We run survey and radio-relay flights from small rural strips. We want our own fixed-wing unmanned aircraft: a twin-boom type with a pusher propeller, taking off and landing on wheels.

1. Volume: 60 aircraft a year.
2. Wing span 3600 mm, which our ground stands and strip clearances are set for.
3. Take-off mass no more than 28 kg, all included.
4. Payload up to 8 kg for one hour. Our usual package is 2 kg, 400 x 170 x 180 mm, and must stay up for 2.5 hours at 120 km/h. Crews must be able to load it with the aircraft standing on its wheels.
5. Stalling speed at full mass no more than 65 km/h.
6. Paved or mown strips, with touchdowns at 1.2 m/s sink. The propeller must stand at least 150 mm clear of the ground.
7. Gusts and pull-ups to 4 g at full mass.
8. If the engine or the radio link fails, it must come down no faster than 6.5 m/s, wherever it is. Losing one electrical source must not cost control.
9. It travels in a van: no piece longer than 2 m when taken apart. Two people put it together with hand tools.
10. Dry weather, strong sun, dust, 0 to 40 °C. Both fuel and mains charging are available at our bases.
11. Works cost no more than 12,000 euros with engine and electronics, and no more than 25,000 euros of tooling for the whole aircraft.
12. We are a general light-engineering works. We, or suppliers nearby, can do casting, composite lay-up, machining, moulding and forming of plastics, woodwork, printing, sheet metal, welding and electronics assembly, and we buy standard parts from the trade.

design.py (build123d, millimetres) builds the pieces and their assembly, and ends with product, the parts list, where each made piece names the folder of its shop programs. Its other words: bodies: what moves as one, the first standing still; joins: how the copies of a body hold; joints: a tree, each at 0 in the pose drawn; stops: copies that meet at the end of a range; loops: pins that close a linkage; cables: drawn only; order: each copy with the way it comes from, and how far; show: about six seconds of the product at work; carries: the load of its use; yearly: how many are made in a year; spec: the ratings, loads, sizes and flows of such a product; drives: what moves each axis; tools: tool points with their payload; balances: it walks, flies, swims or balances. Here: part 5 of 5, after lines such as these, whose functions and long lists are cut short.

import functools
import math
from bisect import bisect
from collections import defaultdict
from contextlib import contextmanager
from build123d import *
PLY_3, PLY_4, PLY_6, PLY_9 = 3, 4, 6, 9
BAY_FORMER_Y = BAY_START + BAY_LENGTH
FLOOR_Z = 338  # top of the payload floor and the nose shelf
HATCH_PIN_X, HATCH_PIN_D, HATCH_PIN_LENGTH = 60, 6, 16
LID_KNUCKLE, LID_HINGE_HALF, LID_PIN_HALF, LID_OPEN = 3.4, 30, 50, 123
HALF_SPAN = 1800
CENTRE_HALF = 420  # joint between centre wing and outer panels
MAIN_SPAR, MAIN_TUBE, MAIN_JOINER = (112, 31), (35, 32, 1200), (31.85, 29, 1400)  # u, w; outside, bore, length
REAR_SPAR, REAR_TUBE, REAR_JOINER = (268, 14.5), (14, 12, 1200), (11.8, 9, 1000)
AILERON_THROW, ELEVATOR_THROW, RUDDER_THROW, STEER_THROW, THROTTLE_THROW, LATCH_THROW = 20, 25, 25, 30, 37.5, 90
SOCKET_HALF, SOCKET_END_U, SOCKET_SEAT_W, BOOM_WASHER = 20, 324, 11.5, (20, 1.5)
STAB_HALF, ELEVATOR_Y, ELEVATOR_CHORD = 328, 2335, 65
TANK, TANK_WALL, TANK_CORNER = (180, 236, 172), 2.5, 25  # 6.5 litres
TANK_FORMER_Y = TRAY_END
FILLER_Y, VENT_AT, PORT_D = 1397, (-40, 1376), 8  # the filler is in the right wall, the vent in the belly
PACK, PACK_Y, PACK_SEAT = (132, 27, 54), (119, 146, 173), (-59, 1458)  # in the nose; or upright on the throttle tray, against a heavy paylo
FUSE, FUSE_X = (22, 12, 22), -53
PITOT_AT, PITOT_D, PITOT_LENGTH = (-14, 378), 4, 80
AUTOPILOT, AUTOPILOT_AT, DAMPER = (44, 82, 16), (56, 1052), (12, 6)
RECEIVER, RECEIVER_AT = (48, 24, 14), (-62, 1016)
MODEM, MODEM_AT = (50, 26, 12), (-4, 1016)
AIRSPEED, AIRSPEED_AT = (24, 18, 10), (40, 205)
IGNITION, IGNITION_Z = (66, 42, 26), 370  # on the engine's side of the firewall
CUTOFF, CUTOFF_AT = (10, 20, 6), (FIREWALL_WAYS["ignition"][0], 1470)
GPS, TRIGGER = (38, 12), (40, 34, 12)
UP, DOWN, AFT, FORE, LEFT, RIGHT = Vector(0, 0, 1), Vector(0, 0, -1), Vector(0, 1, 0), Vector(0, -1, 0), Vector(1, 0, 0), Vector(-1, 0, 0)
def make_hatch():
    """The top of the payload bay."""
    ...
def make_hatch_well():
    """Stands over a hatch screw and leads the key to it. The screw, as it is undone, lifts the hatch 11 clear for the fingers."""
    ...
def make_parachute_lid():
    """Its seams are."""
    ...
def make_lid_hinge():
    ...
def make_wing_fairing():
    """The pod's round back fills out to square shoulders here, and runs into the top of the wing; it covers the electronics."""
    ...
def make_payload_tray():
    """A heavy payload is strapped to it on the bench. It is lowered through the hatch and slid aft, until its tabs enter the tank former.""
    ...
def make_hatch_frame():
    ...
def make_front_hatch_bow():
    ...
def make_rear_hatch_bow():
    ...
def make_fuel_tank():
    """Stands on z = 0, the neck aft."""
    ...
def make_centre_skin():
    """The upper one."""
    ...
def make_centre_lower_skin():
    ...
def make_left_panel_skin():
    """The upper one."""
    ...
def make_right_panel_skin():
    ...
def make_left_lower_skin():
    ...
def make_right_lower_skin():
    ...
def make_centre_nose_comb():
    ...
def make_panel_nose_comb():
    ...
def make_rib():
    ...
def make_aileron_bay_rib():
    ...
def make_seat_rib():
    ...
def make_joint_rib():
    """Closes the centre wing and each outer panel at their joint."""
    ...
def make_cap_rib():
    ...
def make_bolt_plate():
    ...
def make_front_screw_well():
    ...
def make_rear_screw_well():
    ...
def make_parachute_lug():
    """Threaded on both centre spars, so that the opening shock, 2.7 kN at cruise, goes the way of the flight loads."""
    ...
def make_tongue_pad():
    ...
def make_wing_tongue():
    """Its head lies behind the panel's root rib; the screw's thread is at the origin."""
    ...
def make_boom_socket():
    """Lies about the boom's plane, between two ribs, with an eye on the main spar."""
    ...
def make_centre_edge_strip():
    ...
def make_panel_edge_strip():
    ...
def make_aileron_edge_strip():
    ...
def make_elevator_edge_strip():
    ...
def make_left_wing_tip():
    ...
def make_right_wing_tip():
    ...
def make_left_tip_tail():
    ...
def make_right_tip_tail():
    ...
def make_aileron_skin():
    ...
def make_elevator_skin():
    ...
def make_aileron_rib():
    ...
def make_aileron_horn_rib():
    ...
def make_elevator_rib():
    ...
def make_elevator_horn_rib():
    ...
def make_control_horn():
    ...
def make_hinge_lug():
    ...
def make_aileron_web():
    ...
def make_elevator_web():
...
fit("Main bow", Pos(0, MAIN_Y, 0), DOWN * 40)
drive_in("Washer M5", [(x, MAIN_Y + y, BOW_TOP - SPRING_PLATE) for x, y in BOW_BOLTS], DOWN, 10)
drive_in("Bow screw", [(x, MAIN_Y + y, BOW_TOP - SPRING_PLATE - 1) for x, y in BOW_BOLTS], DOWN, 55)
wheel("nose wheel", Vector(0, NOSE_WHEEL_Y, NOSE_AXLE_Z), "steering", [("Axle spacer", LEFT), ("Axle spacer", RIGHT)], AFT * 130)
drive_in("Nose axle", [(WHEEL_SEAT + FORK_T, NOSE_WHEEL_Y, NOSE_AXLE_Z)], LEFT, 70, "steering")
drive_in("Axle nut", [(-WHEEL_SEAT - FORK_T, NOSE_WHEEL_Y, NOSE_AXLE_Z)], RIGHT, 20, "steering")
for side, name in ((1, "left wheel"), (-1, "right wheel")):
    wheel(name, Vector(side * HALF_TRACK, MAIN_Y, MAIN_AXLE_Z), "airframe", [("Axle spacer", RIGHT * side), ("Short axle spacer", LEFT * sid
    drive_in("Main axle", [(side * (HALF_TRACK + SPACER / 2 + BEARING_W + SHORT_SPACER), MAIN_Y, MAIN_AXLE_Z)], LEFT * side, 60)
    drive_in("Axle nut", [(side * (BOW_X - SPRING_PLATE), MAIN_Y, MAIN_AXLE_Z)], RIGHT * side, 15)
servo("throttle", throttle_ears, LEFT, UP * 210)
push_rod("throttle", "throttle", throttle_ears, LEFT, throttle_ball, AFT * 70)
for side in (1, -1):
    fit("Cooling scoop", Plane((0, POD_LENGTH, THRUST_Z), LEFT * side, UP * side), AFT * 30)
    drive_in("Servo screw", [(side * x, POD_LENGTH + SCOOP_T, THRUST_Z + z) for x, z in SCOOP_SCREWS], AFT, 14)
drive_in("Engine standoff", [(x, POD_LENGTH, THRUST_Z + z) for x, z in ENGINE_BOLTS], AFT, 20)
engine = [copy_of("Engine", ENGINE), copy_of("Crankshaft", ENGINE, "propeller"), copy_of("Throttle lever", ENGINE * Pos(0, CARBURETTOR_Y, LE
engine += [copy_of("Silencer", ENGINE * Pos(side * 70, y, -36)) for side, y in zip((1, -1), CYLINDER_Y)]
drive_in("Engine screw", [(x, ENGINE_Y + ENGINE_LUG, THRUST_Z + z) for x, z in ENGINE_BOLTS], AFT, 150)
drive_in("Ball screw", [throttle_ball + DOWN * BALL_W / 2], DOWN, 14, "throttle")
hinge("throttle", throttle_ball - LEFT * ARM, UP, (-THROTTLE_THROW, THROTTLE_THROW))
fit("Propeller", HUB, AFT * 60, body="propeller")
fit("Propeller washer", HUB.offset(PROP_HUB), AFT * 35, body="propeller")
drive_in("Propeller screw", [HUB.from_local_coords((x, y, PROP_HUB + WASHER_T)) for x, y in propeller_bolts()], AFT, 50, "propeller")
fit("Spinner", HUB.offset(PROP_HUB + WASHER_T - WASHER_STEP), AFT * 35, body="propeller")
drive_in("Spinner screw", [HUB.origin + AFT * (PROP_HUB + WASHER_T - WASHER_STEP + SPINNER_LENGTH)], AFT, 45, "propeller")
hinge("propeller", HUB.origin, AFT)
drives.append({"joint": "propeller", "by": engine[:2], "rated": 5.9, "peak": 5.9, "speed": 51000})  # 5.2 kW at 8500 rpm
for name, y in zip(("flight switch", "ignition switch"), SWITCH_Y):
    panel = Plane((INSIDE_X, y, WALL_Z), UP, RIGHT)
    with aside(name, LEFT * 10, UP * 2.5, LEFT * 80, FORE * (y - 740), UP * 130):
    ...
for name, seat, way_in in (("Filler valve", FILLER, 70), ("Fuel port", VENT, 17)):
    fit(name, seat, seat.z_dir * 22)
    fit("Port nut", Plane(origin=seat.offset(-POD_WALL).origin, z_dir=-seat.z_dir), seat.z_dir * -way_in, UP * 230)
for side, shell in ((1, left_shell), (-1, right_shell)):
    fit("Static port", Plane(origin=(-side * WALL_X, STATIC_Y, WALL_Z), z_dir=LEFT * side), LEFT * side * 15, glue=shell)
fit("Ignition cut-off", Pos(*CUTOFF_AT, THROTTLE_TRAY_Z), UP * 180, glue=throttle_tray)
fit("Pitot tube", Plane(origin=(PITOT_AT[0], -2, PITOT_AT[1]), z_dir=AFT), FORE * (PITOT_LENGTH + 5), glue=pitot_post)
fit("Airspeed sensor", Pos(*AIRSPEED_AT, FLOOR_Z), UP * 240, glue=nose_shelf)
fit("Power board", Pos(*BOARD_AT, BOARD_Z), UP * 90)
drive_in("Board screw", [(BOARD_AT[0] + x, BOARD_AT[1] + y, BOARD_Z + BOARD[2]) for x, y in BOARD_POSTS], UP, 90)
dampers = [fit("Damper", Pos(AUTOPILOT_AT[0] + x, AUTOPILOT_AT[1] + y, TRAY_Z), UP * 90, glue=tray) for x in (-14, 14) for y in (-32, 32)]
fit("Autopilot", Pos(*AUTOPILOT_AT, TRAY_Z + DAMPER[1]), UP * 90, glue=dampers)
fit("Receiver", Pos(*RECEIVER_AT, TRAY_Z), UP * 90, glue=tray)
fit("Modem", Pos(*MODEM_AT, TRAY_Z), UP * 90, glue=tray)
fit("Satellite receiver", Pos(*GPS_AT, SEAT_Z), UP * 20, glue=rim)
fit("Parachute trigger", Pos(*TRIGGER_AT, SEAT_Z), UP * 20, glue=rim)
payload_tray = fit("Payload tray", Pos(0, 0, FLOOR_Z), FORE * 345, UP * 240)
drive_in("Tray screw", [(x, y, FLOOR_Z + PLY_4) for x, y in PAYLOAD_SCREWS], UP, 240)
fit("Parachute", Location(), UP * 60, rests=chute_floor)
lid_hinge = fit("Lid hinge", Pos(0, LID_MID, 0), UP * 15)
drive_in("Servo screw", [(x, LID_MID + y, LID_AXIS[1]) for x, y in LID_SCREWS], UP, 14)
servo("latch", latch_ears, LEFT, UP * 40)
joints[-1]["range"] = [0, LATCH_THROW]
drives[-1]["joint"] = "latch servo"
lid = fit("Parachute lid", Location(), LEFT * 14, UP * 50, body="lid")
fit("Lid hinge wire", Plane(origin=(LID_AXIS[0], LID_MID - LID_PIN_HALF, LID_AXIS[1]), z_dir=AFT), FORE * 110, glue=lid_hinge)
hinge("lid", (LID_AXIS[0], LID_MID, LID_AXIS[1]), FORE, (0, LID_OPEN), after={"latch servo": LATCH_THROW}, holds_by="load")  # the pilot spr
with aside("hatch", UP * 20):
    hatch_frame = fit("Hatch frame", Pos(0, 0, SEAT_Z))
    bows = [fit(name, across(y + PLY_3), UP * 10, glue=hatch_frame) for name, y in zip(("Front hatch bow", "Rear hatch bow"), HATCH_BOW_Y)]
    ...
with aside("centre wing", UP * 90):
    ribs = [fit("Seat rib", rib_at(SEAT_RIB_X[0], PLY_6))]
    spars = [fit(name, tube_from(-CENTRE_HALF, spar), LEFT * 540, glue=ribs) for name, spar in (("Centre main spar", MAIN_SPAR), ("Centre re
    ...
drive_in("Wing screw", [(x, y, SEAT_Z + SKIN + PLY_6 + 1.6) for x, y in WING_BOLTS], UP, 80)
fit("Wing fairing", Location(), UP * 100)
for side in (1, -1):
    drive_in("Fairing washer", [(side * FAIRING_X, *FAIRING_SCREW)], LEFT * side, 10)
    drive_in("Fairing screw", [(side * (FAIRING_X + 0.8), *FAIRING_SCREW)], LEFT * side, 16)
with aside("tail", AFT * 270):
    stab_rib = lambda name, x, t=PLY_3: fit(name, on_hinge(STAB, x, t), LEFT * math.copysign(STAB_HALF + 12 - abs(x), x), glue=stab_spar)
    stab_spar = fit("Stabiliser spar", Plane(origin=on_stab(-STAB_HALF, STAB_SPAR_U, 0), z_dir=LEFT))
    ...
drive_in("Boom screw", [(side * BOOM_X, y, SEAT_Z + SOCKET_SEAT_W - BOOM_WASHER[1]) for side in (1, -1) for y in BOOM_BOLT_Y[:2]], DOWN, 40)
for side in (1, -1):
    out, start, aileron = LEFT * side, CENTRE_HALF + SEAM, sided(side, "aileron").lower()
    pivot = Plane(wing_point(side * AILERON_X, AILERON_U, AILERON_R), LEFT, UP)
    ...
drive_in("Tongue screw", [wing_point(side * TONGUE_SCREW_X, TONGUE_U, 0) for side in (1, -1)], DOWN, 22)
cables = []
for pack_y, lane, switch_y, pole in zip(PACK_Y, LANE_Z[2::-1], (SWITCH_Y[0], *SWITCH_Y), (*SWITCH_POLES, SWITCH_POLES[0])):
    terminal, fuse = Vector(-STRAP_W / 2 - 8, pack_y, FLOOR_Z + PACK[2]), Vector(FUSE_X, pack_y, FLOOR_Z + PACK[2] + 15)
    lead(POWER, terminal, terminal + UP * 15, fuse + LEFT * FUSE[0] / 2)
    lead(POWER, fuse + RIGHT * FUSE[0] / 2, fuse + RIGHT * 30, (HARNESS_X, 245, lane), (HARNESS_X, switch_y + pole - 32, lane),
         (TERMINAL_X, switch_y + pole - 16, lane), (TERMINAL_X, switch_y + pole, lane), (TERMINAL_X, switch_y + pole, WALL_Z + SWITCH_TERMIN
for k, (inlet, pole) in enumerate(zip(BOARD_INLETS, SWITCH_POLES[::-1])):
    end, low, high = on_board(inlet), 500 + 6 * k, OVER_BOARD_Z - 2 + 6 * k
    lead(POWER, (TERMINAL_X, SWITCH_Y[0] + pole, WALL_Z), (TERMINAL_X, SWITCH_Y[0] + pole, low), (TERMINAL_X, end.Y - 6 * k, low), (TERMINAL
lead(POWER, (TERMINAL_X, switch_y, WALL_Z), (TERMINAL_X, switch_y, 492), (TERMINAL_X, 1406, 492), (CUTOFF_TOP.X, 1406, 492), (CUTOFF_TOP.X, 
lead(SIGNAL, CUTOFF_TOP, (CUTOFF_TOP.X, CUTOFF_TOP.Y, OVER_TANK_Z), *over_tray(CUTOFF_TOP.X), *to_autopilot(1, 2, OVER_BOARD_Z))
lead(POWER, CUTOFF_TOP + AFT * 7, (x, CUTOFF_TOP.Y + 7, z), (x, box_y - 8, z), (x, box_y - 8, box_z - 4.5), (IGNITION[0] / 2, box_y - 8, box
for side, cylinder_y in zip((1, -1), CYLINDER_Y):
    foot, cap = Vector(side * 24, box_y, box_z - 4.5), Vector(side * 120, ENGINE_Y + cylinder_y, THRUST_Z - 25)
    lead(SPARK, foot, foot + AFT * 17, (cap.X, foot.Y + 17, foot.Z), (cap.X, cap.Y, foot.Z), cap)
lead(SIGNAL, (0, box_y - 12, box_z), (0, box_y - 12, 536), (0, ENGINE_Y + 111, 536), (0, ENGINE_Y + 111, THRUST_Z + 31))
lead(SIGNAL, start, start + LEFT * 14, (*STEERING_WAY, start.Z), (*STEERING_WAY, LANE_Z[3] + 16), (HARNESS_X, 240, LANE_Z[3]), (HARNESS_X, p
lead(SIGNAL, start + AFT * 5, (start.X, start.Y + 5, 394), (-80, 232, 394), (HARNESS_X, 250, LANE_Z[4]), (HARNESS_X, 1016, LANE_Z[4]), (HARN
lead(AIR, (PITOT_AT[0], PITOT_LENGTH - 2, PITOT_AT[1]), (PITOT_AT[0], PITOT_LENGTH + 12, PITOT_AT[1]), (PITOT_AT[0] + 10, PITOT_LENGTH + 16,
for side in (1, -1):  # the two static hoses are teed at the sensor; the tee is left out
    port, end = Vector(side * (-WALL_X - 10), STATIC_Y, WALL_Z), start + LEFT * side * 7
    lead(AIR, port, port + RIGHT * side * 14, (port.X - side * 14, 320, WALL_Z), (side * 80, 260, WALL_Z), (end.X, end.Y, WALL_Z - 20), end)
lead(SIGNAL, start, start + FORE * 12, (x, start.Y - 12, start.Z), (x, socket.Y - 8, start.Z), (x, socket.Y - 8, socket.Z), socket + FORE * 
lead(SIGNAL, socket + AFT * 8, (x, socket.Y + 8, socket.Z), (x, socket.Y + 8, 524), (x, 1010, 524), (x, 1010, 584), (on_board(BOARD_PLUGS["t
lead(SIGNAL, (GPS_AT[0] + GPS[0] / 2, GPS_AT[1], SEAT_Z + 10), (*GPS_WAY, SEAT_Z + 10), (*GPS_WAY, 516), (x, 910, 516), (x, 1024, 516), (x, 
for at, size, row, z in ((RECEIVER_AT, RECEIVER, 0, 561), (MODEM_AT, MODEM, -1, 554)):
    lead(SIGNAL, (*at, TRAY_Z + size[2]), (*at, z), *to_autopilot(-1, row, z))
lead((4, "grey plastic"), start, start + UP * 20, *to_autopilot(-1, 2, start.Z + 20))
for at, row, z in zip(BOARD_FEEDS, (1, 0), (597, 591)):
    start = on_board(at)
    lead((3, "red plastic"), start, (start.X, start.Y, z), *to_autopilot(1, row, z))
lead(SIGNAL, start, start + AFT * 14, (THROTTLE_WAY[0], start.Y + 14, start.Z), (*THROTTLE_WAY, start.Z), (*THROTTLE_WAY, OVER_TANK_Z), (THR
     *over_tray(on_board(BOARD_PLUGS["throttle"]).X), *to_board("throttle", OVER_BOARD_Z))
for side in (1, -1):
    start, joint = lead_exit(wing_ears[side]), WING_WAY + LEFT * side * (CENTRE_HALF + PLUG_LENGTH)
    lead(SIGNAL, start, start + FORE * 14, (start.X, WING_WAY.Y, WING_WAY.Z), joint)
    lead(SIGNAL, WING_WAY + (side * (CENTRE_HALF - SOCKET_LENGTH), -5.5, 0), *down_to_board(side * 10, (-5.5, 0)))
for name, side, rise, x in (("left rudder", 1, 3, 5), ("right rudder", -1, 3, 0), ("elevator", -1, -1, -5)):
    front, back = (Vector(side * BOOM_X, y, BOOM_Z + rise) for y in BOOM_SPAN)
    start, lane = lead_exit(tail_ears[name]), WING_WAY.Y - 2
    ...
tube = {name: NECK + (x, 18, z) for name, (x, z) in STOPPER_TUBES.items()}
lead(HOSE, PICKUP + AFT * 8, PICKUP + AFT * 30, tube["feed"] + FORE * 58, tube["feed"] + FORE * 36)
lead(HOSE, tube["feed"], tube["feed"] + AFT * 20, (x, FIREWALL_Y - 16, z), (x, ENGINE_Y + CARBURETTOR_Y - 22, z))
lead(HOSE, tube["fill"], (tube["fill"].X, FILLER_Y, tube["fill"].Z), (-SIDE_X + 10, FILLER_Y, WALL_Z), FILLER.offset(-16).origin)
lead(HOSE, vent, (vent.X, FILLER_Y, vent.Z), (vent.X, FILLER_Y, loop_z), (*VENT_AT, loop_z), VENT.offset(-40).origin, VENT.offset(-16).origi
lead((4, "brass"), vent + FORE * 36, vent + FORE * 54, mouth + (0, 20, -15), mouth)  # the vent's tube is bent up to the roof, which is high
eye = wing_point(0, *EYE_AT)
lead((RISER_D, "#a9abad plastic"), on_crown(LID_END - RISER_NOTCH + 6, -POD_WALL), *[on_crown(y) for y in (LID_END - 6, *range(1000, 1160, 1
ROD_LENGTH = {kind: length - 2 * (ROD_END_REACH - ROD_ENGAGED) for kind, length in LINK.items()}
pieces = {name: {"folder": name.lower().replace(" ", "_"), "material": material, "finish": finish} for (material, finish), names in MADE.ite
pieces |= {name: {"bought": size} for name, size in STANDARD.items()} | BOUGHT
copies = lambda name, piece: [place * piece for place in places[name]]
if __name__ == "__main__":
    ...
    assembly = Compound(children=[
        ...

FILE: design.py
        *copies("Axle nut", make_nut(8, 13, 6.8, 2.4)),  # Axle nut
        *copies("Short axle spacer", make_short_axle_spacer()),  # Short axle spacer
        *copies("Main axle", make_button_screw(8, 50)),  # Main axle
        *copies("Throttle rod", make_rod(3, ROD_LENGTH["throttle"])),  # Throttle rod
        *copies("Cooling scoop", make_cooling_scoop()),  # Cooling scoop
        *copies("Engine standoff", make_engine_standoff()),  # Engine standoff
        *copies("Engine", make_engine()),  # Engine
        *copies("Crankshaft", make_crankshaft()),  # Crankshaft
        *copies("Throttle lever", make_throttle_lever()),  # Throttle lever
        *copies("Silencer", make_silencer()),  # Silencer
        *copies("Engine screw", make_socket_screw(5, 50)),  # Engine screw
        *copies("Propeller", make_propeller()),  # Propeller
        *copies("Propeller washer", make_propeller_washer()),  # Propeller washer
        *copies("Propeller screw", make_socket_screw(5, 40)),  # Propeller screw
        *copies("Spinner", make_spinner()),  # Spinner
        *copies("Spinner screw", make_button_screw(5, 35)),  # Spinner screw
        *copies("Switch", make_switch()),  # Switch
        *copies("Switch lever", make_switch_lever()),  # Switch lever
        *copies("Switch nut", make_nut(12, 14, SWITCH_NUT)),  # Switch nut
        *copies("Fuel port", make_fuel_port()),  # Fuel port
        *copies("Filler valve", make_filler_valve()),  # Filler valve
        *copies("Port nut", make_nut(PORT_D, 11, 2.5)),  # Port nut
        *copies("Static port", make_static_port()),  # Static port
        *copies("Fuel tank", make_fuel_tank()),  # Fuel tank
        *copies("Fuel pickup", make_fuel_pickup()),  # Fuel pickup
        *copies("Tank stopper", make_tank_stopper()),  # Tank stopper
        *copies("Tank strap", make_strap(TANK[0], TANK[2], PLY_4, TANK_CORNER)),  # Tank strap
        *copies("Rear tank strap", make_strap(TANK[0], TANK[2], PLY_4 + PLY_9, TANK_CORNER)),  # Rear tank strap
        *copies("Ignition box", make_module(IGNITION)),  # Ignition box
        *copies("Ignition strap", make_strap(IGNITION[0], IGNITION[2], PLY_9, 1)),  # Ignition strap
        *copies("Ignition cut-off", make_module(CUTOFF)),  # Ignition cut-off
        *copies("Pitot tube", sleeve(PITOT_D, 2, PITOT_LENGTH)),  # Pitot tube
        *copies("Airspeed sensor", make_module(AIRSPEED)),  # Airspeed sensor
        *copies("Battery", make_module(PACK)),  # Battery
        *copies("Servo fuse", make_module(FUSE)),  # Servo fuse
        *copies("Ignition fuse", make_module(FUSE)),  # Ignition fuse
        *copies("Battery strap", make_strap(len(PACK_Y) * PACK[1], PACK[2], PLY_6, 1)),  # Battery strap
        *copies("Power board", make_power_board()),  # Power board
        *copies("Board screw", make_button_screw(3, 5)),  # Board screw
        *copies("Damper", make_disc(*DAMPER)),  # Damper
        *copies("Autopilot", make_autopilot()),  # Autopilot
        *copies("Receiver", make_module(RECEIVER)),  # Receiver
        *copies("Modem", make_module(MODEM)),  # Modem
        *copies("Satellite receiver", make_disc(*GPS)),  # Satellite receiver
        *copies("Parachute trigger", make_module(TRIGGER)),  # Parachute trigger
        *copies("Payload tray", make_payload_tray()),  # Payload tray
        *copies("Tray screw", make_socket_screw(4, 16)),  # Tray screw
        *copies("Parachute", make_parachute()),  # Parachute
        *copies("Lid hinge", make_lid_hinge()),  # Lid hinge
        *copies("Parachute lid", make_parachute_lid()),  # Parachute lid
        *copies("Lid hinge wire", make_lid_hinge_wire()),  # Lid hinge wire
        *copies("Hatch frame", make_hatch_frame()),  # Hatch frame
        *copies("Front hatch bow", make_front_hatch_bow()),  # Front hatch bow
        *copies("Rear hatch bow", make_rear_hatch_bow()),  # Rear hatch bow
        *copies("Hatch pin", make_dowel(HATCH_PIN_D, HATCH_PIN_LENGTH)),  # Hatch pin
        *copies("Hatch", make_hatch()),  # Hatch
        *copies("Hatch screw", make_socket_screw(4, 16)),  # Hatch screw
        *copies("Hatch well", make_hatch_well()),  # Hatch well
        *copies("Seat rib", make_seat_rib()),  # Seat rib
        *copies("Centre main spar", sleeve(*MAIN_TUBE[:2], 2 * CENTRE_HALF)),  # Centre main spar
        *copies("Centre rear spar", sleeve(*REAR_TUBE[:2], 2 * CENTRE_HALF)),  # Centre rear spar
        *copies("Parachute lug", make_parachute_lug()),  # Parachute lug
        *copies("Bolt plate", make_bolt_plate()),  # Bolt plate
        *copies("Wing pin", make_dowel(HATCH_PIN_D, HATCH_PIN_LENGTH)),  # Wing pin
        *copies("Front screw well", make_front_screw_well()),  # Front screw well
        *copies("Rear screw well", make_rear_screw_well()),  # Rear screw well
        *copies("Rib", make_rib()),  # Rib
        *copies("Boom socket", make_boom_socket()),  # Boom socket
        *copies("Boom washer", sleeve(BOOM_WASHER[0], 5.3, BOOM_WASHER[1])),  # Boom washer
        *copies("Tongue pad", make_tongue_pad()),  # Tongue pad
        *copies("Joint rib", make_joint_rib()),  # Joint rib
        *copies("Plug socket", make_plug_socket()),  # Plug socket
        *copies("Centre edge strip", make_centre_edge_strip()),  # Centre edge strip
        *copies("Centre nose comb", make_centre_nose_comb()),  # Centre nose comb
        *copies("Centre lower skin", make_centre_lower_skin()),  # Centre lower skin
        *copies("Centre skin", make_centre_skin()),  # Centre skin
        *copies("Main joiner", make_joiner(*MAIN_JOINER)),  # Main joiner
        *copies("Rear joiner", make_joiner(*REAR_JOINER)),  # Rear joiner
        *copies("Washer M6", sleeve(12, 6.4, 1.6)),  # Washer M6
        *copies("Wing screw", make_socket_screw(6, 20)),  # Wing screw
        *copies("Wing fairing", make_wing_fairing()),  # Wing fairing
        *copies("Fairing screw", make_button_screw(4, 12)),  # Fairing screw
        *copies("Stabiliser spar", sleeve(*REAR_TUBE[:2], 2 * STAB_HALF)),  # Stabiliser spar
        *copies("Stabiliser rib", make_stabiliser_rib()),  # Stabiliser rib
        *copies("Servo frame", make_servo_frame()),  # Servo frame
        *copies("Hinge lug", make_hinge_lug()),  # Hinge lug
        *copies("Elevator web", make_elevator_web()),  # Elevator web
        *copies("Stabiliser end rib", make_stabiliser_end_rib()),  # Stabiliser end rib
        *copies("Stabiliser skin", make_stabiliser_skin()),  # Stabiliser skin
        *copies("Elevator edge strip", make_elevator_edge_strip()),  # Elevator edge strip
        *copies("Elevator rib", make_elevator_rib()),  # Elevator rib
        *copies("Elevator horn rib", make_elevator_horn_rib()),  # Elevator horn rib
        *copies("Elevator skin", make_elevator_skin()),  # Elevator skin
        *copies("Control horn", make_control_horn()),  # Control horn
        *copies("Elevator hinge wire", make_elevator_hinge_wire()),  # Elevator hinge wire
        *copies("Servo cover", make_servo_cover()),  # Servo cover
        *copies("Cover screw", make_tapping_screw(2.2, 6.5)),  # Cover screw
        *copies("Elevator rod", make_rod(3, ROD_LENGTH["elevator"])),  # Elevator rod
        *copies("Horn screw", make_button_screw(3, 20)),  # Horn screw
        *copies("Horn nut", make_nut(3, 5.5, 2.4, 1.6)),  # Horn nut
        *copies("Left fin", make_left_fin()),  # Left fin
        *copies("Left lower fin", make_left_lower_fin()),  # Left lower fin
        *copies("Left fin cap", make_left_fin_cap()),  # Left fin cap
        *copies("Left rudder", make_left_rudder()),  # Left rudder
        *copies("Rudder hinge wire", make_rudder_hinge_wire()),  # Rudder hinge wire
        *copies("Rudder rod", make_rod(3, ROD_LENGTH["rudder"])),  # Rudder rod
        *copies("Fin screw", make_socket_screw(4, 30)),  # Fin screw
        *copies("Boom", make_boom()),  # Boom
        *copies("Crush insert", make_crush_insert()),  # Crush insert
        *copies("Boom bulkhead", make_boom_bulkhead()),  # Boom bulkhead
        *copies("Plug", make_plug()),  # Plug
        *copies("Washer M5", sleeve(10, 5.3, 1)),  # Washer M5
        *copies("Tail screw", make_button_screw(5, 16)),  # Tail screw
        *copies("Right fin", make_right_fin()),  # Right fin
        *copies("Right lower fin", make_right_lower_fin()),  # Right lower fin
        *copies("Right fin cap", make_right_fin_cap()),  # Right fin cap
        *copies("Right rudder", make_right_rudder()),  # Right rudder
        *copies("Boom screw", make_socket_screw(5, 25)),  # Boom screw
        *copies("Panel main spar", sleeve(*MAIN_TUBE)),  # Panel main spar
        *copies("Panel rear spar", sleeve(*REAR_TUBE)),  # Panel rear spar
        *copies("Wing tongue", make_wing_tongue()),  # Wing tongue
        *copies("Panel edge strip", make_panel_edge_strip()),  # Panel edge strip
        *copies("Aileron bay rib", make_aileron_bay_rib()),  # Aileron bay rib
        *copies("Aileron web", make_aileron_web()),  # Aileron web
        *copies("Panel nose comb", make_panel_nose_comb()),  # Panel nose comb
        *copies("Left lower skin", make_left_lower_skin()),  # Left lower skin
        *copies("Left panel skin", make_left_panel_skin()),  # Left panel skin
        *copies("Cap rib", make_cap_rib()),  # Cap rib
        *copies("Aileron edge strip", make_aileron_edge_strip()),  # Aileron edge strip
        *copies("Aileron rib", make_aileron_rib()),  # Aileron rib
        *copies("Aileron horn rib", make_aileron_horn_rib()),  # Aileron horn rib
        *copies("Aileron skin", make_aileron_skin()),  # Aileron skin
        *copies("Aileron hinge wire", make_aileron_hinge_wire()),  # Aileron hinge wire
        *copies("Left wing tip", make_left_wing_tip()),  # Left wing tip
        *copies("Left tip tail", make_left_tip_tail()),  # Left tip tail
        *copies("Aileron rod", make_rod(3, ROD_LENGTH["aileron"])),  # Aileron rod
        *copies("Right lower skin", make_right_lower_skin()),  # Right lower skin
        *copies("Right panel skin", make_right_panel_skin()),  # Right panel skin
        *copies("Right wing tip", make_right_wing_tip()),  # Right wing tip
        *copies("Right tip tail", make_right_tip_tail()),  # Right tip tail
        *copies("Tongue screw", make_button_screw(5, 16)),  # Tongue screw
    ])

product = {
    "name": "Twin-boom pusher UAV 3600",
    "yearly": 60,
    "balances": True,
    "pieces": pieces,
    "bodies": dict(bodies),
    "joins": joins,
    "joints": joints,
    "loops": loops,
    "drives": drives,
    "stops": [{"joint": "lid", "at": 0, "between": [lid, left_shell]}, {"joint": "lid", "at": LID_OPEN, "between": [lid, right_shell]},
              *[{"joint": "steering", "at": side * STEER_THROW, "between": [tiller, pin]} for side, pin in zip((1, -1), stop_pins)]],
    # It is loaded to balance at 10 to 20% of the chord (15% empty, 18% with a full tank), and to 28 kg at most. With the packs in the nose it takes 0.7 kg in the middle
    # of the bay or 2 kg on the tray. With the packs on their aft seat it takes 2 kg in the middle of the bay, more the further aft it lies, and 5 to 8 kg on the tray.
    "tools": [{"on": payload_tray, "at": spot((0, (BAY_FORMER_Y + TANK_FORMER_Y) / 2, FLOOR_Z + PLY_4)), "payload_kg": 8}],
    "carries": [{"on": [payload_tray], "newtons": 78}, {"on": [tank], "newtons": 47}],  # 8 kg of payload, 6.5 litres of fuel
    "cables": cables,
    "order": order,
    "show": [
        {"move": {"propeller": 1080, "throttle": 30, "steering": 28, "left rudder": 24, "right rudder": 24}, "seconds": 1.2, "steady": True},
        {"move": {"propeller": 2520, "steering": -28, "left rudder": -24, "right rudder": -24, "left aileron": 20, "right aileron": 20}, "seconds": 1.3, "steady": True},
        {"move": {"propeller": 4320, "steering": 0, "left rudder": 0, "right rudder": 0, "left aileron": -20, "right aileron": -20, "elevator": 24,
                  "nose wheel": 720, "left wheel": 720, "right wheel": 720}, "seconds": 1.5, "steady": True},
        {"move": {"propeller": 5040, "throttle": -35, "left aileron": 0, "right aileron": 0, "elevator": -24, "latch servo": LATCH_THROW}, "seconds": 1.2},
        {"move": {"elevator": 0, "lid": LID_OPEN - 10}, "seconds": 0.8},
    ],
    "spec": {"size": [2 * HALF_SPAN, 2488, None], "grams": 17000, "volts": 7.4,
             "loads": [{"on": parachute_lug, "newtons": 2700, "way": course(UP), "at": spot(eye)}],  # the canopy's opening at cruise, 33.3 m/s
             "flows": [{"of": "petrol", "bar": 0.02, "in": spot(tube["fill"] + FORE * 2), "out": spot(tube["feed"] + FORE * 2), "bore": 2.5}]},
}
